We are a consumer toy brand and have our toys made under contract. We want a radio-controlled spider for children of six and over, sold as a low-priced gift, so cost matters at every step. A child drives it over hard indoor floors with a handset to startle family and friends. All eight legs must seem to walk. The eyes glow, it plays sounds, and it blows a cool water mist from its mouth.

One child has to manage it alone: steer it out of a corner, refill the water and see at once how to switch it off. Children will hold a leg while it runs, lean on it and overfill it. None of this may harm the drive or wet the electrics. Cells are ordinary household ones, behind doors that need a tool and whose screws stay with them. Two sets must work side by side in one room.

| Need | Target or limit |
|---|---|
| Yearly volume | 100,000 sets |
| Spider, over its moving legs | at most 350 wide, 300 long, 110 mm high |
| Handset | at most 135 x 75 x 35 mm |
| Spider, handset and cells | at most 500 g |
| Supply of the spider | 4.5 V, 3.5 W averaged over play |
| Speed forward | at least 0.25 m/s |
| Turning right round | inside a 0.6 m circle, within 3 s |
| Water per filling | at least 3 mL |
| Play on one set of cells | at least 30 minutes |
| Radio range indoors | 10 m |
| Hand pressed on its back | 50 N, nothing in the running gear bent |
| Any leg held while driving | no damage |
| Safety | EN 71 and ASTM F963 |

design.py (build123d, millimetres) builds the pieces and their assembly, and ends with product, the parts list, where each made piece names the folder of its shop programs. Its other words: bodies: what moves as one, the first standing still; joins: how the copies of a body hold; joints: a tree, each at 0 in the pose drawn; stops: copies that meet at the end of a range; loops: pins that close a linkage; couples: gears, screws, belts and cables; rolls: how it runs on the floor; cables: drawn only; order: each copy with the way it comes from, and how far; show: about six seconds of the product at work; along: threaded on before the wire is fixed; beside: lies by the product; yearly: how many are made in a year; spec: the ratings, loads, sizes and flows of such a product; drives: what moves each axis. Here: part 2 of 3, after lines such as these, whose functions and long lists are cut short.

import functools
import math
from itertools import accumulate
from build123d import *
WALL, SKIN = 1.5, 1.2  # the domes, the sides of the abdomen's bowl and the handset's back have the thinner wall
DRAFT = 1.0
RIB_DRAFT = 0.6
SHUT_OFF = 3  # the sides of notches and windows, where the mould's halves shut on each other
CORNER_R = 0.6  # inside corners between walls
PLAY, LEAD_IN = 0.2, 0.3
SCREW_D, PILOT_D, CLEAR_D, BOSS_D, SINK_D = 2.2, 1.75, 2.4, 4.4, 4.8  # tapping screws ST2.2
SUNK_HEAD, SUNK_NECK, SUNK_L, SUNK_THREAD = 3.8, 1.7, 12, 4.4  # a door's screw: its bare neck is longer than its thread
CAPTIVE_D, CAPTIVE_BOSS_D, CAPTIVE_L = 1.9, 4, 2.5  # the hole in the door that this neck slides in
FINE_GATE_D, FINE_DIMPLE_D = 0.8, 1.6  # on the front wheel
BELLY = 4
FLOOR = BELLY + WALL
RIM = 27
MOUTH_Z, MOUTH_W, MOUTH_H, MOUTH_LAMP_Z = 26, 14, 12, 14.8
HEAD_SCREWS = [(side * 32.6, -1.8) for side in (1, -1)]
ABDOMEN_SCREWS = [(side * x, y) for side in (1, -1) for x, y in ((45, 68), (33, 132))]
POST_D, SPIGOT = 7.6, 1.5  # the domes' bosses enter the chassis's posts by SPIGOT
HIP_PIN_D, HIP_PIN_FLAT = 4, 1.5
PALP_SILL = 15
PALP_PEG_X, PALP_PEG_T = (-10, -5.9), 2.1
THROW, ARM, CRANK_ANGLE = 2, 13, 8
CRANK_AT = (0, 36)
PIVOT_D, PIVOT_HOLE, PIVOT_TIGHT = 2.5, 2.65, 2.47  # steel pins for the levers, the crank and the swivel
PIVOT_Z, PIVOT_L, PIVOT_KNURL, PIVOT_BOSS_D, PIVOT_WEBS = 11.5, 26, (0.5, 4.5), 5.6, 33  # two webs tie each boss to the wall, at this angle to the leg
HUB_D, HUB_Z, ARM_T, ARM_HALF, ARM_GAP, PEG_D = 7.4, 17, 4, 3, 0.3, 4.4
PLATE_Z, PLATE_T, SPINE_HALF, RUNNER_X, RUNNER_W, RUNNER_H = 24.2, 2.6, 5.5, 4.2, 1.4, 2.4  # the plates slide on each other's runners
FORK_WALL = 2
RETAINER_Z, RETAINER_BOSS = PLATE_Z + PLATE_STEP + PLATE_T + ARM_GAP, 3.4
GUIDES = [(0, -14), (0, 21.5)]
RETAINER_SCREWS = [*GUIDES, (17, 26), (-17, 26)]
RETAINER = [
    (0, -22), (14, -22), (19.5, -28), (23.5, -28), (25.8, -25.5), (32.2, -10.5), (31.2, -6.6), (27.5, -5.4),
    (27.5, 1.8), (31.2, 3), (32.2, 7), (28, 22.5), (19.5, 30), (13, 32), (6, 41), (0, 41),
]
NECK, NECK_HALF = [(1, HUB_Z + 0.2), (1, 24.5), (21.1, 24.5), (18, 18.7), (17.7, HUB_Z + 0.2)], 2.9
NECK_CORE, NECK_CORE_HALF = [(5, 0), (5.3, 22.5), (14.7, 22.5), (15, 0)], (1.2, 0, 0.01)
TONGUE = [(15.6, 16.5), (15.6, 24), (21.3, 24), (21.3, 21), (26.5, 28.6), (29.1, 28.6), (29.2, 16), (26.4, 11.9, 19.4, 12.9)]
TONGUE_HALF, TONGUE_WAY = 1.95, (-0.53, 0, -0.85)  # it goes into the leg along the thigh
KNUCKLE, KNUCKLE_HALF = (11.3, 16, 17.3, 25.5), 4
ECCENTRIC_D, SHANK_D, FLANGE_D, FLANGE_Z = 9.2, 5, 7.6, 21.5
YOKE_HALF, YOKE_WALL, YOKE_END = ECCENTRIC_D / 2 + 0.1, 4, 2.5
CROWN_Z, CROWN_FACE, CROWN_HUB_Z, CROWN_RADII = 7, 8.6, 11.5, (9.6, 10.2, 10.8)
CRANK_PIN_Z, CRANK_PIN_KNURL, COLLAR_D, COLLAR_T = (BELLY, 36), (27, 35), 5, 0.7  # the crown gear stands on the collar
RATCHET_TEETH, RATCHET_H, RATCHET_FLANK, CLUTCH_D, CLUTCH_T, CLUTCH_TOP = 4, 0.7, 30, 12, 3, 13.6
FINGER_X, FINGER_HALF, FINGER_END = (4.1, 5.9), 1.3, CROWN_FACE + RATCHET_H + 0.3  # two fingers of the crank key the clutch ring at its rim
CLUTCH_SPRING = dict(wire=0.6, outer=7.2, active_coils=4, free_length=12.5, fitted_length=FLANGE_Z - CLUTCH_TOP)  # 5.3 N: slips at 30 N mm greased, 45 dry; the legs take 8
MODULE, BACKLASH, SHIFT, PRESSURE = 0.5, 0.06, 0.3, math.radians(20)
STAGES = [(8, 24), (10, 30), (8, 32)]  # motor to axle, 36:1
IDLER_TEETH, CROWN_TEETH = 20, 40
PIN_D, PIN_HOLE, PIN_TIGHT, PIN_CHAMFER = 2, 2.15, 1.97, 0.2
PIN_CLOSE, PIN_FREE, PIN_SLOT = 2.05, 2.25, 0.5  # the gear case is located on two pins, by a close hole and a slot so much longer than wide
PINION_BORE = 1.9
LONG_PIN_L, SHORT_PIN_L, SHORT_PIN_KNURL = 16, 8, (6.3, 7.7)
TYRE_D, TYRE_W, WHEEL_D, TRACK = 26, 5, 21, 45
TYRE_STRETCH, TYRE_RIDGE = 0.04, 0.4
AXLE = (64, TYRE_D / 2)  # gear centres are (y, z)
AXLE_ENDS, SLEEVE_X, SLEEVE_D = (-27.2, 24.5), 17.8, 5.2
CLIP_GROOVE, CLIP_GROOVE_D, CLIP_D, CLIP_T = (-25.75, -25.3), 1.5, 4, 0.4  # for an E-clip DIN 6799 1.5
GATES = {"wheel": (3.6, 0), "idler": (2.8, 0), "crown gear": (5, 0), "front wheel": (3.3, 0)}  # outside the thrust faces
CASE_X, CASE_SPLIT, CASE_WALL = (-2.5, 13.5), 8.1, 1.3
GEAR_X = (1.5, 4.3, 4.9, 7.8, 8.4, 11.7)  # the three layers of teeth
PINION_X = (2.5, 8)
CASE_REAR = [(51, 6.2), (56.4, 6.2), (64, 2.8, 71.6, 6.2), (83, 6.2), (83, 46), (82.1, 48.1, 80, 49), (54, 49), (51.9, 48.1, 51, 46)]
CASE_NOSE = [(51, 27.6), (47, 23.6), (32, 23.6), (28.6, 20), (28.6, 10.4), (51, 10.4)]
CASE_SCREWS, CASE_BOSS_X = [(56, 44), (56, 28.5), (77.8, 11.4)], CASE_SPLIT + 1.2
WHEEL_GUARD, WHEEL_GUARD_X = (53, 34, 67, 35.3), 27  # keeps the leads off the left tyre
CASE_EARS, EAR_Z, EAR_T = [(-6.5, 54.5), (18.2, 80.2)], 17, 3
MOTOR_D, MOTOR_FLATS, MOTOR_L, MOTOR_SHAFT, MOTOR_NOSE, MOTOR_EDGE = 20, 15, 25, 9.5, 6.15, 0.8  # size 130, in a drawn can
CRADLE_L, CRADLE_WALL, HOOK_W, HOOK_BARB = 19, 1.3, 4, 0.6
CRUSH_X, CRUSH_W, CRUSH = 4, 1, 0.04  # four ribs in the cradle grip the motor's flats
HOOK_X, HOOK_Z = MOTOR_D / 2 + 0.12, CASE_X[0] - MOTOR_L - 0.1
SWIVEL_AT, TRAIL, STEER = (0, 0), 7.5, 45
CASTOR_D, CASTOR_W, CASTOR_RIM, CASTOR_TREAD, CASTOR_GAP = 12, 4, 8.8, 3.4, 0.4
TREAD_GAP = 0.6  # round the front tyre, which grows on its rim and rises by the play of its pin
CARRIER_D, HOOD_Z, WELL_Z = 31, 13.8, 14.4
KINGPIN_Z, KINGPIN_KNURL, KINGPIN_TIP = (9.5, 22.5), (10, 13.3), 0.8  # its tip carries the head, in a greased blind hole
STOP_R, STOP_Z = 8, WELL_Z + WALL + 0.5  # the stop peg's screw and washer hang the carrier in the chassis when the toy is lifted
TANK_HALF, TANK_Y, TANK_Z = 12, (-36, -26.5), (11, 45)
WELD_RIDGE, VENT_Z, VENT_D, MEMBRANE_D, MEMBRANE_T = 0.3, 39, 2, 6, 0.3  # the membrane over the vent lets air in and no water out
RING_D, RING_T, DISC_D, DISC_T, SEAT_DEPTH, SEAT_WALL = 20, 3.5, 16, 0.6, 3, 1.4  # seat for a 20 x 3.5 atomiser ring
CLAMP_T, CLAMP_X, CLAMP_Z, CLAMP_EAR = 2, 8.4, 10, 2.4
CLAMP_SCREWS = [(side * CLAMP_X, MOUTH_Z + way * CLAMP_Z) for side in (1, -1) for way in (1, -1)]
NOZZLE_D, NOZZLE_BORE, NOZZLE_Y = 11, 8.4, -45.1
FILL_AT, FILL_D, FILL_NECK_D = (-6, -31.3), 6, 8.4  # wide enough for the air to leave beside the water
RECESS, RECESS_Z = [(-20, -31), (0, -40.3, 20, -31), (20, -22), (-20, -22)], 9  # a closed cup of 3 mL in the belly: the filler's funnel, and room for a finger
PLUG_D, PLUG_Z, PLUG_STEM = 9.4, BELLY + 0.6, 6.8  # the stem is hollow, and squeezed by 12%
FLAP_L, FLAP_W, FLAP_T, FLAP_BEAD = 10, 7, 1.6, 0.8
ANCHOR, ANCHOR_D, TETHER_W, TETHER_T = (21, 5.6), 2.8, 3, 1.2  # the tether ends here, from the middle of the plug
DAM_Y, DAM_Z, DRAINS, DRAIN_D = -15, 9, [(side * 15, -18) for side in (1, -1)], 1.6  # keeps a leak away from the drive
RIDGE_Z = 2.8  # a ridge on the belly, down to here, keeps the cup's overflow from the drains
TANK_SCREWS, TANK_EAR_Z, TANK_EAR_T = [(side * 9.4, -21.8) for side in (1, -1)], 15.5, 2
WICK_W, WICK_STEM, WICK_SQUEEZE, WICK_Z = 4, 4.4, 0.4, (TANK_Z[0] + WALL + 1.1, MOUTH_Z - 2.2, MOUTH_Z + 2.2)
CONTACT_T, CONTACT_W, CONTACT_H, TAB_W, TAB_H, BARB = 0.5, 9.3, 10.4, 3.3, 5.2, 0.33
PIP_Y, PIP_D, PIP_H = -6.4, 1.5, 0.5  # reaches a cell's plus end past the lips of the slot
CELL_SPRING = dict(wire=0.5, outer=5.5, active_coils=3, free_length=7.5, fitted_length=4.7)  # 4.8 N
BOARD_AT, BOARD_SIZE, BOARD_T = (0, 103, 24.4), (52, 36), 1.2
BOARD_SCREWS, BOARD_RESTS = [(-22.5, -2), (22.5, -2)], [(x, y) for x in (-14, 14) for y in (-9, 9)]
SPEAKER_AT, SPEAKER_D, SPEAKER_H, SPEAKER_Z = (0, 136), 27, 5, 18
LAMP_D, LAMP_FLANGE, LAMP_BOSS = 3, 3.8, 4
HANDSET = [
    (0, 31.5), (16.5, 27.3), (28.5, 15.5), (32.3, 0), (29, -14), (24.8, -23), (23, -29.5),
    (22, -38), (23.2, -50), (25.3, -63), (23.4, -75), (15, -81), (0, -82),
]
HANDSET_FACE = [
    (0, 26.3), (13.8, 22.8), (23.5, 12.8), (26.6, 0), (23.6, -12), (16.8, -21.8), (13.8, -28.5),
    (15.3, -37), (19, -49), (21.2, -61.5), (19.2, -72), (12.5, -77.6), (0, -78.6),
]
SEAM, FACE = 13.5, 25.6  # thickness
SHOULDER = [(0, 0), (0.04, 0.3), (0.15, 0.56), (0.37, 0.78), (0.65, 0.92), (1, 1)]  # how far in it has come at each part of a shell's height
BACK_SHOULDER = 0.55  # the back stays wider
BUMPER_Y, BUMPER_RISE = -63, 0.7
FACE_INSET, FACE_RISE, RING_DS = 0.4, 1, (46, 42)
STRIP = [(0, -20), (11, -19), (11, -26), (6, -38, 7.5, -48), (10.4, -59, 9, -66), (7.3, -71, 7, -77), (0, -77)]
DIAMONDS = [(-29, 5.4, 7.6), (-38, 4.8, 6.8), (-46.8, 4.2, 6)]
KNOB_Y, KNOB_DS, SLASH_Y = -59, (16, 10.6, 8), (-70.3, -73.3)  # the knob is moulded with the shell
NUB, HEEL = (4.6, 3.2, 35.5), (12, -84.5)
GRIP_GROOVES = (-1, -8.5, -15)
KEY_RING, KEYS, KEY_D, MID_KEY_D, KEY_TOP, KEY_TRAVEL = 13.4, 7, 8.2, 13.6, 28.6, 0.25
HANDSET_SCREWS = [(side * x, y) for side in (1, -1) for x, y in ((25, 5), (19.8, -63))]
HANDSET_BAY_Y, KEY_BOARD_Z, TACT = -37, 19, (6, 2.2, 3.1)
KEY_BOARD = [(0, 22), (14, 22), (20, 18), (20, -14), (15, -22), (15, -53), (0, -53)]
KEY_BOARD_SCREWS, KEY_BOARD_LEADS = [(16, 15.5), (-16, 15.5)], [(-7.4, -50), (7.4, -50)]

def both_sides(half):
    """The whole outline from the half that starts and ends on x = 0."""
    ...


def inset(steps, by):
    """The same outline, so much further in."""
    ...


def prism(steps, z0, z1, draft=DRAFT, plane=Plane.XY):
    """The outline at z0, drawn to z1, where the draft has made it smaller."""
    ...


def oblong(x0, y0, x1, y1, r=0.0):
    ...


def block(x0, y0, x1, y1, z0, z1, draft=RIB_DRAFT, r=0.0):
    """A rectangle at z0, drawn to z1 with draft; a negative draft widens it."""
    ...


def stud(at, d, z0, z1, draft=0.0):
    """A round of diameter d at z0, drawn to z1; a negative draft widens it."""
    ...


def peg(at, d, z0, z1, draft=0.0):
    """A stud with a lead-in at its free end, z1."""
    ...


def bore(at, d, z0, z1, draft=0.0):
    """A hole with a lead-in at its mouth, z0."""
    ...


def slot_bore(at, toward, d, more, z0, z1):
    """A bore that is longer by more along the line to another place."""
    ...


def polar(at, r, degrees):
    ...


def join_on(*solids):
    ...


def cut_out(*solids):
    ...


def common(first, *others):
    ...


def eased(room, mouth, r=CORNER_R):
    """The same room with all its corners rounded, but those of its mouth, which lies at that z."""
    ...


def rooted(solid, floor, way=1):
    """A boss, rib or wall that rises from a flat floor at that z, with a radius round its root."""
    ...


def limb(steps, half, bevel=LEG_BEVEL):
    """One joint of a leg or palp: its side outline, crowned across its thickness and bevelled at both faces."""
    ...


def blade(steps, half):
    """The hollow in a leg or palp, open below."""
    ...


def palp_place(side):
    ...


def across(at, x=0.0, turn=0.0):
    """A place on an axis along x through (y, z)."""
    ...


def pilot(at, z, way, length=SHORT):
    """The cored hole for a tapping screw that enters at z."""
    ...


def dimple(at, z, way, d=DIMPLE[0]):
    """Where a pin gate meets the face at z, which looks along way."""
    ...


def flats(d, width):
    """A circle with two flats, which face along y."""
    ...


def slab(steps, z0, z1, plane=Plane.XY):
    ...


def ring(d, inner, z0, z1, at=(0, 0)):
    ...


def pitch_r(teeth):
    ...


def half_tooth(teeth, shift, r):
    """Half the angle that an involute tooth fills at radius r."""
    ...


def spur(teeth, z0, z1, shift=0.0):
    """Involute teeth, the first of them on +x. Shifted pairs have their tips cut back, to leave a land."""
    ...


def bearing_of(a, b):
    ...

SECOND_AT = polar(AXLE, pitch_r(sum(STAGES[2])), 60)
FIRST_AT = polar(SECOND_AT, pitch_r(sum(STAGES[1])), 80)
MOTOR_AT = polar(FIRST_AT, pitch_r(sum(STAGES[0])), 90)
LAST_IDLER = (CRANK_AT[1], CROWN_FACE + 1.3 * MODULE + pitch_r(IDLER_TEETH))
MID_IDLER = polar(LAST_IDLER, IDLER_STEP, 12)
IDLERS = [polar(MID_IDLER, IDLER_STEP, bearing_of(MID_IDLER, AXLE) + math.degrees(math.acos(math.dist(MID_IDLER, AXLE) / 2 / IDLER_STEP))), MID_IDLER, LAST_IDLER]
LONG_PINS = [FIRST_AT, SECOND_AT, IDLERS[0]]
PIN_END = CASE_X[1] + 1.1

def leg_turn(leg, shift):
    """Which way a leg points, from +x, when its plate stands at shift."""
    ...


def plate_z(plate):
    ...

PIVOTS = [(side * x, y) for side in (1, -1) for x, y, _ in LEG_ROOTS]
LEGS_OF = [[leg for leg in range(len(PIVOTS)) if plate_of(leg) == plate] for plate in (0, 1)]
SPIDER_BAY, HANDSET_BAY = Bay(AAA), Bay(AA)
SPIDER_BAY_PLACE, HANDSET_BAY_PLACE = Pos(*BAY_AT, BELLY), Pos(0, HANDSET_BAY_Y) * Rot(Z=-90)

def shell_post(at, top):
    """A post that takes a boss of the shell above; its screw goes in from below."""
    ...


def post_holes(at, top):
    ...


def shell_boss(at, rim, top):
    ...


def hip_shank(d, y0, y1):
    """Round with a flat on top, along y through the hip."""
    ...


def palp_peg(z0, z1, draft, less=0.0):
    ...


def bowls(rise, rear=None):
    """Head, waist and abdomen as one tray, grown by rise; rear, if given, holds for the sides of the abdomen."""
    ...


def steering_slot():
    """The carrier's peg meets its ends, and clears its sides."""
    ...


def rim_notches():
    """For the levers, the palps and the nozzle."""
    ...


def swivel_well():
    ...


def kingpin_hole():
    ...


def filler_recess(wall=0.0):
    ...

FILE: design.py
def make_chassis():
    bay, well_top, bay_top = SPIDER_BAY, WELL_Z + WALL, BELLY + SPIDER_BAY.roof + WALL
    boss = lambda at, top: stud(at, BOSS_D, top, 0, -0.55)
    web = lambda leg, way: Pos(*PIVOTS[leg]) * Rot(Z=leg_turn(leg, 0) + way * PIVOT_WEBS) * block(2, -0.5, 11, 0.5, HUB_Z - 1, 0, -0.55)
    on_board = lambda places: [(BOARD_AT[0] + x, BOARD_AT[1] + y) for x, y in places]
    with BuildPart() as standing:  # all that rises from the curved floor
        join_on(*[stud(at, PIVOT_BOSS_D, HUB_Z, 0, -DRAFT) for at in PIVOTS], *[web(leg, way) for leg in range(len(PIVOTS)) for way in (1, -1)])
        join_on(*[shell_post(at, RIM) for at in HEAD_SCREWS + ABDOMEN_SCREWS])
        join_on(*[palp_place(side) * block(PALP_PEG_X[0] - 0.8, -1.8, -3, 1.8, PALP_SILL, 0, -RIB_DRAFT) for side in (1, -1)])
        join_on(*[boss(at, TANK_EAR_Z) for at in TANK_SCREWS])
        join_on(filler_recess(WALL), stud(FILL_AT, FILL_NECK_D + 3, RECESS_Z, TANK_Z[0]), rooted(block(-40, DAM_Y - 0.5, 40, DAM_Y + 0.5, DAM_Z, 0, -RIB_DRAFT), FLOOR))
        join_on(rooted(stud(SPEAKER_AT, SPEAKER_D + 2.8, SPEAKER_Z + 2.5, 0, -DRAFT), FLOOR).cut(eased(stud(SPEAKER_AT, SPEAKER_D - 1.4, SPEAKER_Z + 3, FLOOR, DRAFT), SPEAKER_Z + 3)))
    with BuildPart() as chassis:
        add(bowls(0))
        cut_out(bowls(-WALL, -SKIN))
        cut_out(*rim_notches())
        join_on(common(standing.part, bowls(-WALL / 2)))
        join_on(prism(inset(RECESS, -SKIN), RECESS_Z + WALL, BELLY))  # a skirt closes the cup where the belly rises toward the mouth
        join_on(block(-21, -23, 21, -21, BELLY + 0.5, RIDGE_Z))  # along the cup's rear edge; the cup is cut out of it below
        cut_out(
            bore(SPEAKER_AT, SPEAKER_D + 0.3, SPEAKER_Z + 2.5, SPEAKER_Z, DRAFT),
            *[hole for at in HEAD_SCREWS + ABDOMEN_SCREWS for hole in post_holes(at, RIM)],
        )
        cut_out(*[bore(at, PIVOT_D + 0.06, HUB_Z, PIVOT_Z, RIB_DRAFT).fuse(stud(at, PILOT_D, PIVOT_Z, PIVOT_Z - 2, 5)) for at in PIVOTS])  # the pins' knurls bite into the draft
        join_on(*[palp_place(side) * palp_peg(PALP_SILL - 0.5, PALP_SILL + 7, DRAFT) for side in (1, -1)])
        # Swivel well, posts for the plates and the retainer, the crank's seat, and the gear case's bosses.
        join_on(rooted(eased(stud(SWIVEL_AT, CARRIER_D + 1 + 2 * WALL, FLOOR - 0.5, well_top, RIB_DRAFT), FLOOR - 0.5, CORNER_R + WALL), FLOOR))
        join_on(rooted(stud(SWIVEL_AT, PIVOT_BOSS_D, KINGPIN_Z[1] + SKIN, well_top, -DRAFT), well_top))
        join_on(block(-0.55, 0, 0.55, GUIDES[1][1], KINGPIN_Z[1], FLOOR - 0.5, -0.55))  # ties the kingpin's boss to the post behind it
        join_on(
            *[rooted(stud(at, BOSS_D, RETAINER_Z - LEAD_IN, FLOOR, -0.55), FLOOR).fuse(stud(at, BOSS_D, RETAINER_Z - LEAD_IN, RETAINER_Z, 45)) for at in RETAINER_SCREWS],
            *[rooted(stud(at, BOSS_D, EAR_Z, FLOOR, -RIB_DRAFT), FLOOR) for at in CASE_EARS],
        )
        join_on(*[rooted(block(x - SPINE_HALF, y - 0.55, x + SPINE_HALF, y + 0.55, PLATE_Z, FLOOR, -0.55), FLOOR) for x, y in GUIDES])
        join_on(stud(CRANK_AT, COLLAR_D + 1, CROWN_Z - COLLAR_T, CRANK_PIN_Z[0] - PLAY - 1, DRAFT))
        cut_out(eased(swivel_well(), 0), kingpin_hole(), slab(steering_slot(), HOOD_Z, well_top + 1))
        # Cell well, with the board's posts on its roof.
        join_on(*[SPIDER_BAY_PLACE * wall for wall in bay.walls(WALL)])
        join_on(
            *[rooted(stud(at, BOSS_D, BOARD_AT[2], bay_top, -RIB_DRAFT), bay_top) for at in on_board(BOARD_SCREWS)],
            *[rooted(stud(at, 2.4, BOARD_AT[2], bay_top, -DRAFT), bay_top) for at in on_board(BOARD_RESTS)],
        )
        cut_out(*[SPIDER_BAY_PLACE * hollow for hollow in bay.hollows() + bay.windows()])
        # Openings in the belly: wheels, axle housing, filler and drains, speaker grille.
        cut_out(
            *[block(side * (TRACK / 2 - 3.5), AXLE[0] - 11.6, side * (TRACK / 2 + 3.8), AXLE[0] + 11.6, 0, 11, 0, 1) for side in (1, -1)],
            block(CASE_X[0] - PLAY, AXLE[0] - 7.8, CASE_X[1] + PLAY, AXLE[0] + 7.8, 0, FLOOR + 1, 0),
        )
        cut_out(eased(filler_recess(), 0), bore(FILL_AT, FILL_NECK_D + 0.1, TANK_Z[0], RECESS_Z), stud((FILL_AT[0] + ANCHOR[0], FILL_AT[1] + ANCHOR[1]), ANCHOR_D, RECESS_Z, TANK_Z[0]))
        cut_out(*[stud(at, DRAIN_D, 0, DAM_Z) for at in DRAINS])
        cut_out(*[block(-half, SPEAKER_AT[1] + y - 0.8, half, SPEAKER_AT[1] + y + 0.8, 0, SPEAKER_Z, 0, 0.7) for y, half in ((-8, 7), (-4, 10), (0, 10), (4, 8))])
        cut_out(
            *[pilot(at, RETAINER_Z, -1, 9) for at in RETAINER_SCREWS],
            *[pilot(at, EAR_Z, -1, 9) for at in CASE_EARS],
            *[pilot(at, TANK_EAR_Z, -1, 5.2) for at in TANK_SCREWS],
        )
        cut_out(
            *[pilot(at, BOARD_AT[2], -1, 6) for at in on_board(BOARD_SCREWS)],
            bore(CRANK_AT, PIVOT_HOLE, CROWN_Z - COLLAR_T, CRANK_PIN_Z[0] - PLAY),
        )
    return chassis.part


def cell_door(bay):
    """Slides toward -x until its tabs lie on the floor, and is screwed shut. The screw comes right out of its boss before its thread meets the collar on the door."""
    with BuildPart() as door:
        add(slab(oblong(bay.door[0], -bay.half_w + 0.15, bay.door[1], bay.half_w - 0.15, 1), 0, WALL))
        join_on(*[block(bay.door[0] - WALL, y - 3, bay.door[0] + 1.1, y + 3, WALL, WALL + 1.2, 0) for y in bay.tabs], stud(bay.screw, CAPTIVE_BOSS_D, WALL, CAPTIVE_L))
        with Locations(Plane((*bay.screw, 0), z_dir=(0, 0, -1))):
            CounterSinkHole(CAPTIVE_D / 2, SUNK_HEAD / 2, counter_sink_angle=90)
        cut_out(*[block(x, -6, x + 1, 6, -1, 0.4, 0) for x in (-16, -13.5, -11)])  # thumb grip
    return door.part


def make_cell_door():
    return cell_door(SPIDER_BAY)


def contact(width, tab):
    """Hangs from y = 0 in a slot of the well; the barbs bite into the slot's sides."""
    w = width / 2
    half = [(0, -CONTACT_H), (w - 0.6, -CONTACT_H), (w, -CONTACT_H + 0.6), (w, -7), (w + BARB, -6.8), (w + BARB, -6), (w, -4.6), (w, -0.6), (w - 0.6, 0)]
    return both_sides(half + ([(TAB_W / 2, 0), (TAB_W / 2, TAB_H - 0.5), (TAB_W / 2 - 0.5, TAB_H), (0, TAB_H)] if tab else [(0, 0)]))


TAB_HOLE, TAB_HOLE_Y = 1.1, TAB_H - 1.8


def pips(cells, pitch):
    return [((k - (cells - 1) / 2) * pitch, PIP_Y) for k in range(cells)]


def contact_plate(cells, pitch=0.0):
    """A plate for one cell has a solder tab; one for two bridges them."""
    with BuildPart() as plate:
        add(slab(contact(CONTACT_W + pitch, cells == 1), 0, CONTACT_T).clean())
        join_on(*[stud(at, PIP_D + 2 * PIP_H, CONTACT_T, CONTACT_T + PIP_H, 45) for at in pips(cells, pitch)])
        cut_out(*[stud(at, PIP_D + 2 * PIP_H, 0, PIP_H, 45) for at in pips(cells, pitch)])
        if cells == 1:
            cut_out(stud((0, TAB_HOLE_Y), TAB_HOLE, 0, CONTACT_T))
    return plate.part


def make_end_contact():
    return contact_plate(1)


def make_bridge_contact():
    return contact_plate(2, SPIDER_BAY.pitch)


def coil(spring):
    with BuildPart() as tube:
        with BuildSketch():
            Circle(spring["outer"] / 2)
            Circle(spring["outer"] / 2 - spring["wire"], mode=Mode.SUBTRACT)
        extrude(amount=spring["fitted_length"])
    return tube.part


def make_cell_spring():
    return coil(CELL_SPRING)


# ================================================================ leg drive
def pivot_bore():
    return bore((0, 0), PIVOT_HOLE, HUB_Z, RETAINER_Z - PLAY)


def arm_z(plate):
    return plate_z(plate) - ARM_GAP - ARM_T, plate_z(plate) - ARM_GAP


def lever(plate):
    """Turns on a greased steel pin that chassis and retainer hold at both ends; its arm lies under its own plate, and the tongue in the leg."""
    arm = [(0, HUB_D / 2 - 0.1), (-ARM, ARM_HALF), (-ARM - ARM_HALF, 0, -ARM, -ARM_HALF), (0, 0.1 - HUB_D / 2)]
    top, tongue = arm_z(plate)[1], slab(TONGUE, -TONGUE_HALF, TONGUE_HALF, Plane.XZ)
    with BuildPart() as part:
        add(stud((0, 0), HUB_D, HUB_Z, max(top, NECK[1][1]) + 0.5))
        join_on(stud((0, 0), PIVOT_BOSS_D, top, RETAINER_Z - PLAY), slab(arm, *arm_z(plate)), peg((-ARM, 0), PEG_D, top, plate_z(plate) + PLATE_T - 0.1))
        join_on(slab(NECK, -NECK_HALF, NECK_HALF, Plane.XZ), tongue.fillet(CORNER_R, tongue.faces().filter_by(Plane.XZ).edges()))
        join_on(limb(oblong(*KNUCKLE), (KNUCKLE_HALF, 0, 0), 0.5))
        cut_out(blade(NECK_CORE, NECK_CORE_HALF), pivot_bore(), hip_shank(HIP_PIN_D - 0.08, -5, 5))
    return part.part


def make_leg_lever():
    return lever(0)


def make_upper_lever():
    return lever(1)


def shaft(d, z0, z1, tip=0.0):
    """Its outline as (r, z), chamfered at both ends; tip: the flat that a longer chamfer leaves at z1."""
    r = d / 2
    end = r - tip / 2 if tip else PIN_CHAMFER
    return [(0, z0), (r - PIN_CHAMFER, z0), (r, z0 + PIN_CHAMFER), (r, z1 - end), (r - end, z1), (0, z1)]


def make_pivot_pin():
    """Knurled at its foot."""
    return turned(*shaft(PIVOT_D, 0, PIVOT_L))


def make_slotted_plate():
    """The lower plate as drawn; the upper one is the same, turned over."""
    reach, slot = THROW + ECCENTRIC_D / 2 + 0.3, PEG_D + PLAY
    half = slot / 2 + FORK_WALL
    paths = [[polar(PIVOTS[leg], -ARM, leg_turn(leg, shift)) for shift in (-THROW, 0, THROW)] for leg in LEGS_OF[0]]
    forks = [(path[0][0], path[2][0], path[1][1]) for path in paths]
    front, rear = min(y for *_, y in forks) - half, CRANK_AT[1] - YOKE_HALF - YOKE_WALL
    with BuildPart() as plate:
        with BuildSketch() as plan:
            with Locations((0, front)):
                Rectangle(2 * SPINE_HALF, CRANK_AT[1] - front, align=(Align.CENTER, Align.MIN))
            with Locations(CRANK_AT):
                RectangleRounded(2 * (reach + YOKE_END), 2 * (YOKE_HALF + YOKE_WALL), 2)
            for x0, x1, y in forks:
                end = max(x0, x1, key=abs) + math.copysign(PLAY, x0)
                with Locations((end / 2, y)):
                    SlotCenterToCenter(abs(end), 2 * half)
            fillet([v for v in plan.vertices() if abs(abs(v.X) - SPINE_HALF) < 0.01 and front + 1 < v.Y < rear - 1], 2)
            for x0, x1, y in forks:
                with Locations(((x0 + x1) / 2, y)):
                    SlotCenterToCenter(abs(x1 - x0) + 2 * PLAY, slot, mode=Mode.SUBTRACT)
            with Locations(*GUIDES):
                SlotCenterToCenter(2 * THROW + 0.3, BOSS_D + 0.4, rotation=90, mode=Mode.SUBTRACT)
            with Locations(CRANK_AT):
                RectangleRounded(2 * reach, 2 * YOKE_HALF, 3.5, mode=Mode.SUBTRACT)
        extrude(amount=PLATE_T / 2, both=True)
        faces = plate.faces().sort_by(Axis.Z)
        chamfer([edge for face in (faces[0], faces[-1]) for edge in face.inner_wires().sort_by(Axis.Y)[-1].edges()], LEAD_IN)
        join_on(*[block(x - RUNNER_W / 2, front + 1, x + RUNNER_W / 2, rear - 1, PLATE_T / 2, PLATE_T / 2 + RUNNER_H, 0) for x in (-RUNNER_X, RUNNER_X)])
    return plate.part


def make_leg_retainer():
    """Holds the tops of the pivot pins and of the crank, and keeps levers and plates down; the leads lie between its two ribs."""
    top, boss_top = RETAINER_Z + WALL, RETAINER_Z + RETAINER_BOSS
    braces = [Pos(*CRANK_AT) * Rot(Z=bearing_of(CRANK_AT, at)) * block(3, -0.6, math.dist(CRANK_AT, at) - 2.6, 0.6, top, boss_top, 0) for at in RETAINER_SCREWS[1:]]
    with BuildPart() as retainer:
        add(slab(both_sides(RETAINER), RETAINER_Z, top).clean())
        join_on(*[stud(at, PIVOT_D + 4, RETAINER_Z, boss_top, DRAFT) for at in PIVOTS], stud(CRANK_AT, SHANK_D + 3, top, boss_top))
        join_on(*[block(side * 10.5, -19, side * 11.7, 24, top, top + 4, DRAFT) for side in (1, -1)], *braces)
        cut_out(*[slab(oblong(x0, -13, x0 + 9, 16, 3), RETAINER_Z, top) for x0 in (14, -23)], slab(oblong(-6, -8, 6, 15, 3), RETAINER_Z, top))
        cut_out(*[stud(at, CLEAR_D, RETAINER_Z, top) for at in RETAINER_SCREWS], *[bore(at, PIVOT_HOLE, RETAINER_Z, boss_top) for at in PIVOTS])
        cut_out(bore(CRANK_AT, SHANK_D + 0.15, RETAINER_Z, boss_top))
    return retainer.part


def crank_pin_outline():
    """The collar lies between the chassis's seat and the crown gear."""
    r, ends, z = PIVOT_D / 2, shaft(PIVOT_D, *CRANK_PIN_Z), CROWN_Z - COLLAR_T
    return [*ends[:3], (r, z), (COLLAR_D / 2, z), (COLLAR_D / 2, CROWN_Z), (r, CROWN_Z), *ends[3:]]


def make_crank_pin():
    """Pressed to the floor of the crank's hole, it shuts crown gear, clutch ring and spring into one unit, which keeps the spring's force to itself."""
    return turned(*crank_pin_outline())


def crank_bore():
    """It clears the pin as far as the flange, and grips it from there on."""
    return stud((0, 0), PIVOT_D + 2 * LEAD_IN + 0.2, CROWN_HUB_Z + PLAY, FLANGE_Z, RIB_DRAFT).fuse(bore((0, 0), PIVOT_TIGHT, FLANGE_Z, CRANK_PIN_Z[1]))


def make_crank():
    """Two opposed eccentrics with a neck between them, a journal on top, and two fingers that reach down past the spring."""
    inner, outer = FINGER_X
    shoulder = PLATE_Z - PLAY
    fingers = both_sides([(0, FLANGE_Z), (inner, FLANGE_Z), (inner, FINGER_END), (outer, FINGER_END), (outer, shoulder), (0, shoulder)])
    with BuildPart() as crank:
        add(slab(fingers, -FINGER_HALF, FINGER_HALF, Plane.XZ).clean())
        chamfer(crank.edges().filter_by(Axis.X).group_by(Axis.Z)[0], LEAD_IN)
        join_on(peg((0, 0), SHANK_D, FLANGE_Z, CROWN_HUB_Z + PLAY), stud((0, 0), FLANGE_D, FLANGE_Z, shoulder), peg((0, 0), SHANK_D, shoulder, CRANK_PIN_Z[1] + SKIN))
        join_on(*[peg((THROW * (1 - 2 * k), 0), ECCENTRIC_D, plate_z(k) - PLAY, plate_z(k) + PLATE_T + 0.1) for k in (0, 1)])
        cut_out(crank_bore())
    return crank.part


def ratchet(grow=0.0):
    """Ridges with flat flanks, at 45 degrees to the crank's fingers."""
    high, low = CROWN_FACE + RATCHET_H + grow, CROWN_FACE - 0.2
    foot = 0.15 + (high - low) / math.tan(math.radians(RATCHET_FLANK))
    tooth = [(-foot, low), (foot, low), (0.15, high), (-0.15, high)]
    return [Rot(Z=360 * (k + 0.5) / RATCHET_TEETH) * slab(tooth, 2, CLUTCH_D / 2 - 0.2 + 20 * grow, Plane.YZ) for k in range(RATCHET_TEETH)]


def crown_tooth():
    """Shaped at each radius to the idler's involute: its flanks lean more toward the rim."""
    sections = []
    for r in CROWN_RADII:
        rolling = r * IDLER_TEETH / CROWN_TEETH
        lean = math.tan(math.acos(pitch_r(CROWN_TEETH) * math.cos(PRESSURE) / r))
        half = lambda z: math.pi * r / CROWN_TEETH - rolling * half_tooth(IDLER_TEETH, 0, rolling) - 1.3 * BACKLASH - (z - LAST_IDLER[1] + rolling) * lean
        low, high = CROWN_FACE - 0.1, CROWN_FACE + 2.2 * MODULE
        sections.append(Wire.make_polygon([(r, -half(low), low), (r, half(low), low), (r, half(high), high), (r, -half(high), high)]))
    return Solid.make_loft(sections, ruled=True)


def make_crown_gear():
    with BuildPart() as crown:
        add(stud((0, 0), 2 * CROWN_RADII[-1] + 0.6, CROWN_Z, CROWN_FACE))
        join_on(*[Rot(Z=360 * k / CROWN_TEETH) * crown_tooth() for k in range(CROWN_TEETH)], peg((0, 0), SHANK_D, CROWN_FACE, CROWN_HUB_Z), *ratchet())
        cut_out(bore((0, 0), PIVOT_HOLE, CROWN_Z, CROWN_HUB_Z), dimple(GATES["crown gear"], CROWN_Z, -1))
    return crown.part


def make_clutch_ring():
    """The spring holds its grooves on the crown gear's ridges; it rides over them when a leg is held."""
    with BuildPart() as clutch:
        add(stud((0, 0), CLUTCH_D, CROWN_FACE, CROWN_FACE + CLUTCH_T))
        join_on(stud((0, 0), FLANGE_D - PLAY, CROWN_FACE + CLUTCH_T, CLUTCH_TOP))
        cut_out(bore((0, 0), SHANK_D + 0.3, CLUTCH_TOP, CROWN_FACE, RIB_DRAFT), *ratchet(0.03))
        cut_out(*[block(way * (FINGER_X[0] - PLAY), -FINGER_HALF - 0.1, way * CLUTCH_D, FINGER_HALF + 0.1, CROWN_FACE, CLUTCH_TOP, -RIB_DRAFT) for way in (1, -1)])
    return clutch.part


def make_clutch_spring():
    return coil(CLUTCH_SPRING)


# ================================================================ wheel drive; these pieces have z along the axles
def gear(hole, mouth, end, *wheels, dimples=()):
    """The pin enters its hole at z = mouth."""
    with BuildPart() as wheel:
        join_on(*wheels)
        cut_out(bore((0, 0), hole, mouth, end), *dimples)
    return wheel.part


def make_motor_pinion():
    return gear(PINION_BORE, *PINION_X, spur(STAGES[0][0], *PINION_X, SHIFT))


def make_first_gear():
    wheels = spur(STAGES[1][0], GEAR_X[0], GEAR_X[2], SHIFT), spur(STAGES[0][1], GEAR_X[2], GEAR_X[3], -SHIFT)
    return gear(PIN_HOLE, GEAR_X[3], GEAR_X[0], *wheels, dimples=[dimple(GATES["wheel"], GEAR_X[3], 1)])


def make_second_gear():
    wheels = spur(STAGES[1][1], GEAR_X[0], GEAR_X[1], -SHIFT), spur(STAGES[2][0], GEAR_X[1], GEAR_X[3], SHIFT)
    return gear(PIN_HOLE, GEAR_X[3], GEAR_X[0], *wheels, dimples=[dimple(GATES["wheel"], GEAR_X[0], -1)])


def make_axle_gear():
    step = GEAR_X[3] - 2 * PLAY  # the large wheel stays clear of the first idler, whatever their end play
    wheels = spur(STAGES[2][1], GEAR_X[2], step, -SHIFT), spur(IDLER_TEETH, step, GEAR_X[5])
    return gear(PIN_TIGHT, GEAR_X[5], GEAR_X[2], *wheels, dimples=[dimple(GATES["wheel"], GEAR_X[2], -1)])


def make_idler():
    return gear(PIN_HOLE, GEAR_X[5], GEAR_X[4], spur(IDLER_TEETH, *GEAR_X[4:]), dimples=[dimple(GATES["idler"], GEAR_X[4], -1)])


AXLE_KNURLS = [(GEAR_X[2] + 0.5, GEAR_X[5] - 0.5), (SLEEVE_X + 1, AXLE_ENDS[1] - 0.5)]


def make_axle():
    """Knurled under the gear and the left wheel; the right wheel runs free, behind a clip."""
    with BuildPart() as axle:
        add(stud((0, 0), PIN_D, *AXLE_ENDS))
        chamfer(axle.edges().filter_by(GeomType.CIRCLE), PIN_CHAMFER)
        cut_out(ring(PIN_D + 1, CLIP_GROOVE_D, *CLIP_GROOVE))
    return axle.part


def make_short_pin():
    """For two idlers and the front wheel; knurled at the end that is pressed in."""
    with BuildPart() as pin:
        Cylinder(PIN_D / 2, SHORT_PIN_L, align=(Align.CENTER, Align.CENTER, Align.MIN))
        chamfer(pin.edges().filter_by(GeomType.CIRCLE), PIN_CHAMFER)
    return pin.part


def wheel_room():
    return stud((0, 0), WHEEL_D - 2.6, (TRACK - TYRE_W) / 2, (TRACK + TYRE_W) / 2 - WALL, DRAFT)


def rim_ridge(d, middle):
    return [stud((0, 0), d + 2 * TYRE_RIDGE, middle, middle + way * 0.8, 30) for way in (1, -1)]


def wheel_rim(d, middle, width):
    """A ridge round its middle keeps the tyre on."""
    return [*[stud((0, 0), d, middle, middle + way * width / 2, DRAFT) for way in (1, -1)], *rim_ridge(d, middle)]


def rear_wheel(hole):
    face = (TRACK + TYRE_W) / 2
    with BuildPart() as wheel:
        join_on(*wheel_rim(WHEEL_D, TRACK / 2, TYRE_W))
        cut_out(wheel_room())
        join_on(stud((0, 0), 4.8, SLEEVE_X + PLAY, face - 1, -DRAFT))
        cut_out(bore((0, 0), hole, SLEEVE_X + PLAY, face))
    return wheel.part


def make_drive_wheel():
    """The left one. Its push, off the middle, holds the swivel on its straight stop, and in reverse throws it to the slanted one."""
    return rear_wheel(PIN_TIGHT)


def make_free_wheel():
    """The right one; in a curve it runs at its own speed."""
    return rear_wheel(PIN_HOLE)


def tread(d, rim_d, middle, width):
    """Its bore is drawn as moulded, before it is stretched over the rim; a groove in it takes the rim's ridge."""
    bore_d = rim_d * (1 - TYRE_STRETCH)
    with BuildPart() as tyre:
        with BuildSketch(Plane.XY.offset(middle)):
            Circle(d / 2)
            Circle(bore_d / 2, mode=Mode.SUBTRACT)
        extrude(amount=width / 2, both=True)
        fillet(tyre.edges().filter_by(GeomType.CIRCLE).group_by(SortBy.RADIUS)[-1], width / 4)
        cut_out(*rim_ridge(bore_d, middle))
    return tyre.part


def make_tyre():
    return tread(TYRE_D, WHEEL_D, TRACK / 2, TYRE_W)


def case_ear(x, y, wall):
    """A slotted foot on the outside of a case half."""
    end, way = x + math.copysign(2.8, x), math.copysign(1, x)
    foot = block(y - 2.8, EAR_Z, y + 2.8, EAR_Z + EAR_T, wall - way * 0.5, end)
    return foot.cut(block(y - CLEAR_D / 2, EAR_Z - 1, y + CLEAR_D / 2, EAR_Z + 3, x - way * CLEAR_D / 2, end + way, -RIB_DRAFT))


def axle_sleeve(wall, end):
    return rooted(stud(AXLE, SLEEVE_D, end, wall, -4), wall, math.copysign(1, end))


def case_room():
    return eased(prism(inset(CASE_REAR, CASE_WALL), CASE_SPLIT, CASE_X[0] + WALL, RIB_DRAFT), CASE_SPLIT)


def sleeve_bore():
    return stud(AXLE, 3, -SLEEVE_X + 3, GEAR_X[0], -RIB_DRAFT)


def hook_wedge(z0, z1):
    """A hook is HOOK_W wide at its barb, and widens toward its root, as does its window."""
    half = HOOK_W / 2 + (z0 - HOOK_Z) * math.tan(math.radians(SHUT_OFF))
    return block(HOOK_X - 2, -half, 2 * HOOK_X, half, z0, z1, -SHUT_OFF)


def hook_windows():
    """From the tub to the barbs, between each hook and the motor."""
    window = common(hook_wedge(HOOK_Z, GEAR_X[0]), block(0, -HOOK_W, HOOK_X, HOOK_W, HOOK_Z, GEAR_X[0], -RIB_DRAFT))
    return [Pos(*MOTOR_AT) * Rot(Z=turn) * window for turn in (0, 180)]

def make_gear_case():
    """The right half: a tub for the gears, with the motor's cradle and two hooks on its back. The motor's nose is piloted in the wall, and crush ribs grip its flats.

    The first gear's pin and the last idler's locate it on the cover; the three pins between them stand in the cover, and have room here.
    """
    back, floor = CASE_X[0], CASE_X[0] + WALL
    motor = lambda more: [tuple(v + MOTOR_AT[k % 2] for k, v in enumerate(step)) for step in flats(MOTOR_D + 2 * more, MOTOR_FLATS + 2 * more)]
    barb = MOTOR_D / 2 - HOOK_BARB
    hook = [(barb, floor), (barb, HOOK_Z - 0.6), (HOOK_X + 0.3, HOOK_Z - 2.5), (HOOK_X + 1.2, HOOK_Z - 2.5), (HOOK_X + 1.7, floor)]
    flat, mouth = MOTOR_FLATS / 2, back - CRADLE_L
    rib = [(flat + 0.6, back), (flat - CRUSH, back), (flat - CRUSH, mouth + 2), (flat + 0.6, mouth)]
    cradle = rooted(prism(motor(CRADLE_WALL + 0.3), back + 0.5, mouth, RIB_DRAFT), back, -1)
    tub, nose, under = prism(CASE_REAR, CASE_SPLIT, back, RIB_DRAFT), [(52, 27.6), *CASE_NOSE[:-1], (52, 10.4)], CASE_SPLIT - WALL
    with BuildPart() as case:
        add(tub)
        join_on(slab(nose, under, CASE_SPLIT), common(rooted(tub, under, -1), slab(nose, under - WALL, under)))
        cut_out(case_room())
        join_on(*[rooted(stud(at, BOSS_D, CASE_BOSS_X, floor, -DRAFT), floor) for at in CASE_SCREWS], *[rooted(stud(at, 4.2, floor, GEAR_X[0] - 0.3), floor) for at in LONG_PINS])
        join_on(axle_sleeve(back, -SLEEVE_X), case_ear(*CASE_EARS[0], back), common(cradle, slab(inset(CASE_REAR, PLAY), back, mouth)))
        cut_out(eased(prism(motor(0.12), back, mouth - 1, -RIB_DRAFT), mouth - 1))
        join_on(*[Pos(*MOTOR_AT) * Rot(Z=turn) * slab(rib, x - CRUSH_W / 2, x + CRUSH_W / 2, Plane.YZ) for turn in (0, 180) for x in (-CRUSH_X, CRUSH_X)])
        join_on(*[Pos(*MOTOR_AT) * Rot(Z=turn) * common(slab(hook, -HOOK_W, HOOK_W, Plane.XZ), hook_wedge(HOOK_Z - 3, back + 0.5)) for turn in (0, 180)])
        cut_out(*hook_windows())
        cut_out(bore(MOTOR_AT, MOTOR_NOSE + 0.03, back, floor + 1), stud(AXLE, PIN_HOLE, -SLEEVE_X, 0), sleeve_bore())
        cut_out(
            *[pilot(at, CASE_BOSS_X, -1, 9) for at in CASE_SCREWS],
            *[bore(at, PIN_CLOSE if at == FIRST_AT else PIN_FREE, GEAR_X[0] - 0.3, PIN_END - LONG_PIN_L - PLAY) for at in LONG_PINS],
            bore(MID_IDLER, PIN_FREE, CASE_SPLIT, 0),
            slot_bore(LAST_IDLER, FIRST_AT, PIN_CLOSE, PIN_SLOT, CASE_SPLIT, 0),
        )
    return case.part


def cover_rooms():
    ceiling = CASE_X[1] - WALL
    return [
        eased(prism(inset(CASE_REAR + CASE_NOSE, CASE_WALL), CASE_SPLIT, ceiling, RIB_DRAFT), CASE_SPLIT),
        block(30.8, 9, 50.5, 13, CASE_SPLIT, ceiling, SHUT_OFF),
        stud(AXLE, 2.8, SLEEVE_X - 3, CASE_SPLIT, -DRAFT),
    ]


def make_gear_cover():
    """The left half: the gear pins are pressed into it. Its nose is open below, where the last idler meets the crown gear."""
    front, ceiling = CASE_X[1], CASE_X[1] - WALL
    hanging = lambda at, d, end: rooted(stud(at, d, end, ceiling, -DRAFT), ceiling, -1)
    with BuildPart() as cover:
        add(prism(CASE_REAR + CASE_NOSE, CASE_SPLIT, front, RIB_DRAFT))
        cut_out(*cover_rooms())
        join_on(
            *[hanging(at, BOSS_D, CASE_BOSS_X) for at in CASE_SCREWS],
            hanging(MOTOR_AT, 2.4, PINION_X[1] + 0.4),  # the pinion can't walk off its shaft
            *[hanging(at, 4, GEAR_X[3] + 0.3) for at in (FIRST_AT, SECOND_AT)],
        )
        join_on(*[rooted(stud(at, 4.2, front, PIN_END + 1), front) for at in LONG_PINS + IDLERS[1:]], axle_sleeve(front, SLEEVE_X), case_ear(*CASE_EARS[1], front))
        join_on(rooted(block(*WHEEL_GUARD, front - 0.5, WHEEL_GUARD_X), front))
        cut_out(
            stud(AXLE, PIN_HOLE, CASE_SPLIT, SLEEVE_X),
            *[stud(at, CLEAR_D, CASE_BOSS_X, front, -DRAFT) for at in CASE_SCREWS],
            *[bore(at, PIN_TIGHT, ceiling if at in IDLERS else GEAR_X[3] + 0.3, PIN_END) for at in LONG_PINS + IDLERS[1:]],
        )
    return cover.part


def wheel_slot():
    """Open below, and arched over the tyre."""
    r, z, half = CASTOR_D / 2 + TREAD_GAP, CASTOR_D / 2, CASTOR_W / 2 + CASTOR_GAP
    arch = [(TRAIL - r, BELLY - 1), (TRAIL + r, BELLY - 1), (TRAIL + r, z), (TRAIL, z + r, TRAIL - r, z)]
    return common(slab(arch, -CASTOR_W, CASTOR_W, Plane.YZ), block(-half, -CARRIER_D, half, CARRIER_D, BELLY - 1, HOOD_Z, RIB_DRAFT))


def castor_pin_hole():
    """It runs out to the carrier's left edge, where the pin goes in."""
    return across((TRAIL, CASTOR_D / 2)) * stud((0, 0), PIN_TIGHT, -SHORT_PIN_L / 2 - PLAY, CARRIER_D)


def make_swivel_carrier():
    """Touches the chassis only with its kingpin and its peg, which meets one end of a slot going forward, and the other in reverse."""
    half, r, z = CASTOR_W / 2 + CASTOR_GAP + WALL, HOOD_Z - CASTOR_D / 2, CASTOR_D / 2
    hood = [(-BOSS_D, BELLY), (TRAIL + r, BELLY), (TRAIL + r, z), polar((TRAIL, z), r, 45) + (TRAIL, HOOD_Z), (-BOSS_D, HOOD_Z)]
    with BuildPart() as carrier:
        add(stud((0, 0), CARRIER_D, BELLY, BELLY + SKIN))
        join_on(common(slab(hood, -2 * half, 2 * half, Plane.YZ), block(-half, -PIVOT_D / 2 - WALL, half, TRAIL + r - 0.1, BELLY, HOOD_Z + 1, RIB_DRAFT, 2)))
        join_on(stud((0, -STOP_R), BOSS_D, HOOD_Z, STOP_Z), stud((0, -STOP_R), BOSS_D, HOOD_Z, BELLY, -RIB_DRAFT))
        cut_out(wheel_slot(), pilot((0, -STOP_R), STOP_Z, -1, 10), bore((0, 0), PIVOT_TIGHT, HOOD_Z, KINGPIN_Z[0]))
        cut_out(castor_pin_hole())
    return carrier.part


def make_kingpin():
    """Knurled at its foot, and pointed on top."""
    return turned(*shaft(PIVOT_D, *KINGPIN_Z, KINGPIN_TIP))


def front_wheel_dimple():
    """In its side, between hub and tyre."""
    return dimple(GATES["front wheel"], CASTOR_TREAD / 2, 1, FINE_DIMPLE_D)


def make_front_wheel():
    with BuildPart() as wheel:
        Cylinder(2.2, CASTOR_W)
        join_on(*wheel_rim(CASTOR_RIM, 0, CASTOR_TREAD))
        Hole(PIN_HOLE / 2)
        cut_out(front_wheel_dimple())
    return wheel.part


def make_front_tyre():
    return tread(CASTOR_D, CASTOR_RIM, 0, CASTOR_TREAD)


# ================================================================ mist unit; the tank, its lid and the nozzle have z forward, toward the mouth
MIST_PLACE = Plane.XZ.location
TANK_FRONT, TANK_BACK = -TANK_Y[0], -TANK_Y[1]
TANK_OUTLINE = oblong(-TANK_HALF, TANK_Z[0], TANK_HALF, TANK_Z[1], 2.5)
TANK_RIM = TANK_BACK + WELD_RIDGE
MOUTH = (0, MOUTH_Z)
SEAT_TOP = TANK_FRONT + SEAT_DEPTH
DISC_BACK = TANK_FRONT + (SEAT_DEPTH - DISC_T) / 2


def at_filler(d, z0, z1, draft=0.0):
    return MIST_PLACE.inverse() * stud(FILL_AT, d, z0, z1, draft)


def fill_hole():
    return MIST_PLACE.inverse() * bore(FILL_AT, FILL_D, RECESS_Z, TANK_Z[0] + WALL + 0.5)


def tank_room():
    return prism(oblong(-TANK_HALF + WALL, TANK_Z[0] + WALL, TANK_HALF - WALL, TANK_Z[1] - WALL, 1), TANK_BACK, TANK_FRONT - WALL, RIB_DRAFT)


def make_water_tank():
    """Its neck is cemented into the belly's recess: that seals the filler from the inside of the toy, and takes the push on the plug."""
    with BuildPart() as tank:
        add(prism(TANK_OUTLINE, TANK_RIM, TANK_FRONT, RIB_DRAFT))
        cut_out(tank_room())
        join_on(
            stud(MOUTH, RING_D + 2 * SEAT_WALL, TANK_FRONT - 0.5, SEAT_TOP),
            *[stud(at, BOSS_D, TANK_FRONT - 0.5, SEAT_TOP) for at in CLAMP_SCREWS],
            *[stud(at, BOSS_D, SEAT_TOP - 6.2, TANK_FRONT - 1, -DRAFT) for at in CLAMP_SCREWS],
            at_filler(FILL_NECK_D, RECESS_Z, TANK_Z[0] + 0.5),
        )
        cut_out(
            bore(MOUTH, RING_D + 0.4, SEAT_TOP, TANK_FRONT),
            stud(MOUTH, 9, TANK_BACK, SEAT_TOP),
            block(-0.5, MOUTH_Z + 9, 3.5, MOUTH_Z + 13, TANK_FRONT + 0.6, SEAT_TOP, 0),
            fill_hole(),
        )
        cut_out(*[pilot(at, SEAT_TOP, -1, 5.2) for at in CLAMP_SCREWS])
    return tank.part


def make_tank_lid():
    """Welded on by ultrasound; a rib round the wick stands it against the disc, and two slotted feet hold the tank."""
    with BuildPart() as lid:
        add(slab(TANK_OUTLINE, TANK_BACK - WALL, TANK_BACK))
        lip = lambda less: slab(oblong(-TANK_HALF + less, TANK_Z[0] + less, TANK_HALF - less, TANK_Z[1] - less, 1), TANK_BACK, TANK_BACK + 1)
        join_on(lip(WALL + 0.1).cut(lip(WALL + 1.1)), block(-WICK_W / 2 - 1.1, TANK_Z[0] + 5, WICK_W / 2 + 1.1, WICK_Z[2] + 1.1, TANK_BACK, TANK_BACK + 3, 0))
        ridge = lambda less, draft: prism(inset(TANK_OUTLINE, less), TANK_BACK, TANK_RIM, draft)  # drawn before it melts in the weld
        join_on(ridge(0.4, 30).cut(ridge(1.1, -30)))
        cut_out(block(-WICK_W / 2, WICK_Z[0] + 2, WICK_W / 2, WICK_Z[2], TANK_BACK, TANK_BACK + 3, 0), stud((0, VENT_Z), VENT_D, TANK_BACK - WALL, TANK_BACK))
        for x, y in TANK_SCREWS:
            join_on(block(x - 2.55, TANK_EAR_Z, x + 2.55, TANK_EAR_Z + TANK_EAR_T, TANK_BACK - 1, -y - 2.3))
            cut_out(block(x - CLEAR_D / 2, TANK_EAR_Z - 1, x + CLEAR_D / 2, TANK_EAR_Z + 3, -y + CLEAR_D / 2, -y - 3, -RIB_DRAFT))
    return lid.part


def nozzle_bore():
    return stud(MOUTH, NOZZLE_BORE, SEAT_TOP, -NOZZLE_Y, DRAFT)


def make_nozzle():
    """Four screws draw it down on the seat, so that it squeezes the atomiser's ring by a seventh. It carries the mouth lamp."""
    face, lamp = SEAT_TOP + CLAMP_T, (0, MOUTH_LAMP_Z)
    floor = -NOZZLE_Y - 5
    with BuildPart() as nozzle:
        with BuildSketch(Plane.XY.offset(SEAT_TOP)):
            with Locations(MOUTH):
                Circle(RING_D / 2 + SEAT_WALL)
                RectangleRounded(2 * (CLAMP_X + CLAMP_EAR), 2 * (CLAMP_Z + CLAMP_EAR), CLAMP_EAR)
            with Locations(lamp):
                Circle(3.1)
        extrude(amount=CLAMP_T)
        join_on(stud(MOUTH, NOZZLE_D, face, -NOZZLE_Y, DRAFT), stud(lamp, 6.1, face, -NOZZLE_Y, DRAFT))
        cut_out(nozzle_bore(), stud(lamp, LAMP_FLANGE + 0.06, floor, -NOZZLE_Y), block(-4, MOUTH_LAMP_Z - 1.05, 0, MOUTH_LAMP_Z + 1.05, face, -NOZZLE_Y, -DRAFT))
        cut_out(*[stud(at, CLEAR_D, SEAT_TOP, face) for at in CLAMP_SCREWS])
    return nozzle.part


def plug_hollow():
    return stud((0, 0), PLUG_STEM - 3.2, TANK_Z[0] + 2 * WALL, PLUG_Z + 2, DRAFT)


def make_fill_plug():
    """A thumb presses its flat head home, and a beaded flap, clear of the recess's roof, peels it out. It swings aside on a tether, whose stud is buttoned through that roof."""
    r, top, stem, over = PLUG_STEM / 2, TANK_Z[0] + 2 * WALL, ANCHOR_D / 2 + PLAY, RECESS_Z + WALL
    with BuildPart() as plug:
        with BuildSketch(Plane.XZ):
            Polygon((0, PLUG_Z), (PLUG_D / 2, PLUG_Z), (PLUG_D / 2, RECESS_Z), (r, RECESS_Z), (r, top - WALL), (r - 0.8, top), (0, top), align=None)
        revolve(axis=Axis.Z)
        with BuildSketch(Plane.XY.offset(RECESS_Z - TETHER_T)):
            with BuildLine():
                FilletPolyline((0, 0), (0, ANCHOR[1]), ANCHOR, radius=4)
            trace(line_width=TETHER_W)
            with Locations(ANCHOR):
                Circle(stem + 1.2)
        extrude(amount=TETHER_T)
        join_on(stud(ANCHOR, 2 * stem, RECESS_Z, over), stud(ANCHOR, 2 * stem + 1.2, over, over + 2, 30))
        join_on(block(0, -FLAP_W / 2, FLAP_L, FLAP_W / 2, PLUG_Z, PLUG_Z + FLAP_T, 0, 1))
        join_on(block(FLAP_L - 2.2, -FLAP_W / 2, FLAP_L, FLAP_W / 2, PLUG_Z + FLAP_T, PLUG_Z + FLAP_T + FLAP_BEAD, 20, 1))
        cut_out(plug_hollow())
    return plug.part


WICK_BACK = TANK_BACK - WICK_SQUEEZE  # longer than its room, so that it presses on the disc
WICK = [
    (WICK_BACK, WICK_Z[0]), (TANK_BACK + WICK_STEM, WICK_Z[0]), (TANK_BACK + WICK_STEM, WICK_Z[1]),
    (DISC_BACK, WICK_Z[1]), (DISC_BACK, WICK_Z[2]), (WICK_BACK, WICK_Z[2]),
]


def make_wick():
    with BuildPart() as wick:
        add(slab(WICK, 0, WICK_W))
    return wick.part


# ================================================================ boards
def make_main_board():
    with BuildPart() as board:
        with BuildSketch():
            RectangleRounded(*BOARD_SIZE, 2)
            with Locations(*BOARD_SCREWS):
                Circle(CLEAR_D / 2, mode=Mode.SUBTRACT)
        extrude(amount=BOARD_T)
    return board.part


def make_key_board():
    with BuildPart() as board:
        add(slab(both_sides(KEY_BOARD), 0, BOARD_T).clean())
        cut_out(*[stud(at, CLEAR_D, 0, BOARD_T) for at in KEY_BOARD_SCREWS])
    return board.part


# ================================================================ handset
KEY_PLACES = [(0, 0), *[polar((0, 0), KEY_RING, 90 + 360 * k / KEYS) for k in range(KEYS)]]
KEY_SEAT = KEY_BOARD_Z + BOARD_T + TACT[2]
KEY_FLANGE, KEY_FLANGE_T, KEY_PLAY = 0.9, 0.9, 0.5  # with this play the shell can't hold a key down
CEILING = KEY_SEAT + KEY_FLANGE_T + KEY_PLAY
KEY_RIB_W, KEY_RIB_L = 1, 1.8  # a rib under the shell lies in a notch of each flange, and keeps the key from turning
KEY_TURNS = [-90, *[bearing_of((0, 0), at) for at in KEY_PLACES[1:]]]


def key_place(k):
    """Its notch is on +x."""
    return Pos(*KEY_PLACES[k]) * Rot(Z=KEY_TURNS[k])


def key_rib(k):
    r = (KEY_D if k else MID_KEY_D) / 2 + PLAY + 0.05
    return key_place(k) * block(r, -KEY_RIB_W / 2, r + KEY_RIB_L, KEY_RIB_W / 2, CEILING + 0.3, KEY_SEAT - KEY_TRAVEL - PLAY, DRAFT)


def handset_outline(share, by, z):
    """So much of the way from the seam's outline to the face's, and then by further in."""
    seam, face = ([complex(*p) for p in both_sides(half)[:-1]] for half in (HANDSET, HANDSET_FACE))
    points = [p + (q - p) * share for p, q in zip(seam, face)]
    inward = [-1j * ((b - p) / abs(b - p) ** 2 + (p - a) / abs(p - a) ** 2) for a, p, b in zip(points[-1:] + points, points, points[1:] + points[:1])]
    moved = [p + by * n / abs(n) for p, n in zip(points, inward)]
    run = [0, *accumulate(abs(b - a) for a, b in zip(seam, seam[1:] + seam[:1]))]
    return Wire([Edge.make_spline([(p.real, p.imag, z) for p in moved], periodic=True, parameters=run)])


def handset_body(top, less=0.0, past=0.0):
    """One shell from the seam to its flat face at top, thinner all round by less."""
    way, reach = (1, 1) if top > SEAM else (-1, BACK_SHOULDER)
    return Solid.make_loft(
        [handset_outline(share * reach * (1 - less / 8), less, SEAM - way * past + (top - SEAM + way * past) * part) for share, part in SHOULDER]
    )


def handset_trim(way, heel):
    """This shell's half of the nub on the nose, of the bumper round the tail, and of the heel."""
    root, tip, y = NUB
    nub = Pos(Z=SEAM) * Rot(X=-90) * Solid.make_cone(root + 1, tip, y - 30, Plane((0, 0, 30)))
    bumper = common(handset_body(SEAM + way * 9, -BUMPER_RISE), block(-40, -100, 40, BUMPER_Y, SEAM, SEAM + way * 12, 3))
    return [nub.split(Plane.XY.offset(SEAM), Keep.TOP if way > 0 else Keep.BOTTOM), bumper, block(-HEEL[0], HEEL[1], HEEL[0], HEEL[1] + 8.2, SEAM, heel, 3, 1.5)]


def handset_cores(way, heel):
    root, tip, y = NUB
    return [
        Pos(Z=SEAM) * Rot(X=-90) * Solid.make_cone(root - 0.3, tip - 1.2, y - WALL - 29, Plane((0, 0, 29))),
        block(-HEEL[0] + WALL, HEEL[1] + WALL, HEEL[0] - WALL, HEEL[1] + 9, SEAM - way, heel - way * 2.4, 3),
    ]


def handset_relief(face):
    """The ring round the keys, and the strip with its diamonds, knob and slashes."""
    strip, knob = face + 0.5, (0, KNOB_Y)
    with BuildPart() as relief:
        join_on(slab(both_sides(STRIP), face - 0.2, strip), stud((0, 0), RING_DS[0], face - 0.2, face + 0.9, 30))
        cut_out(stud((0, 0), RING_DS[1] - 1, face - 0.2, face + 1, -30))
        for y, w, h in DIAMONDS:
            join_on(
                Solid.make_loft(
                    [
                        Wire.make_polygon([(k * w / 2, y, z), (0, y + k * h / 2, z), (-k * w / 2, y, z), (0, y - k * h / 2, z)])
                        for k, z in ((1, strip), (0.15, strip + 1.2))
                    ],
                    ruled=True,
                )
            )
        join_on(stud(knob, KNOB_DS[0], strip, strip + 1, 25), *[Pos(0, y) * Rot(Z=25) * block(-4.6, -0.7, 4.6, 0.7, strip, strip + 0.6, 10) for y in SLASH_Y])
        cut_out(stud(knob, KNOB_DS[1], strip, strip + 2), block(-1.8, KNOB_Y - 9, 1.8, KNOB_Y - 4.8, strip, strip + 2, 0))
        join_on(Solid.make_loft([Pos(*knob, strip + z) * Wire.make_circle(KNOB_DS[2] / 2 * k) for k, z in ((1, 0), (0.8, 0.7), (0.3, 1.2))]))
    return relief.part


def make_handset_front():
    face = FACE + FACE_RISE
    grooves = [block(side * 22, y - 0.5, side * 40, y + 0.5, SEAM + 1, FACE - 2, -DRAFT) for side in (1, -1) for y in GRIP_GROOVES]
    with BuildPart() as front:
        add(handset_body(FACE))
        cut_out(Compound(grooves).cut(handset_body(FACE + 0.3, 0.5, 1)))
        join_on(Solid.make_loft([handset_outline(1, FACE_INSET, FACE - 0.5), handset_outline(1, FACE_INSET + 0.8, face)]), *handset_trim(1, face + 0.3))
        cut_out(
            handset_body(CEILING, WALL, 0.5),
            *handset_cores(1, face + 0.3),
            *[stud(at, (KEY_D if k else MID_KEY_D) + 2 * PLAY, KEY_SEAT, KEY_TOP) for k, at in enumerate(KEY_PLACES)],
        )
        join_on(
            *[common(shell_boss(at, SEAM, FACE + 1), handset_body(FACE - 0.4, WALL / 2, 2)).cut(pilot(at, SEAM - SPIGOT, 1, 7)) for at in HANDSET_SCREWS],
            *map(key_rib, range(len(KEY_PLACES))),
            handset_relief(face),
        )
    return front.part
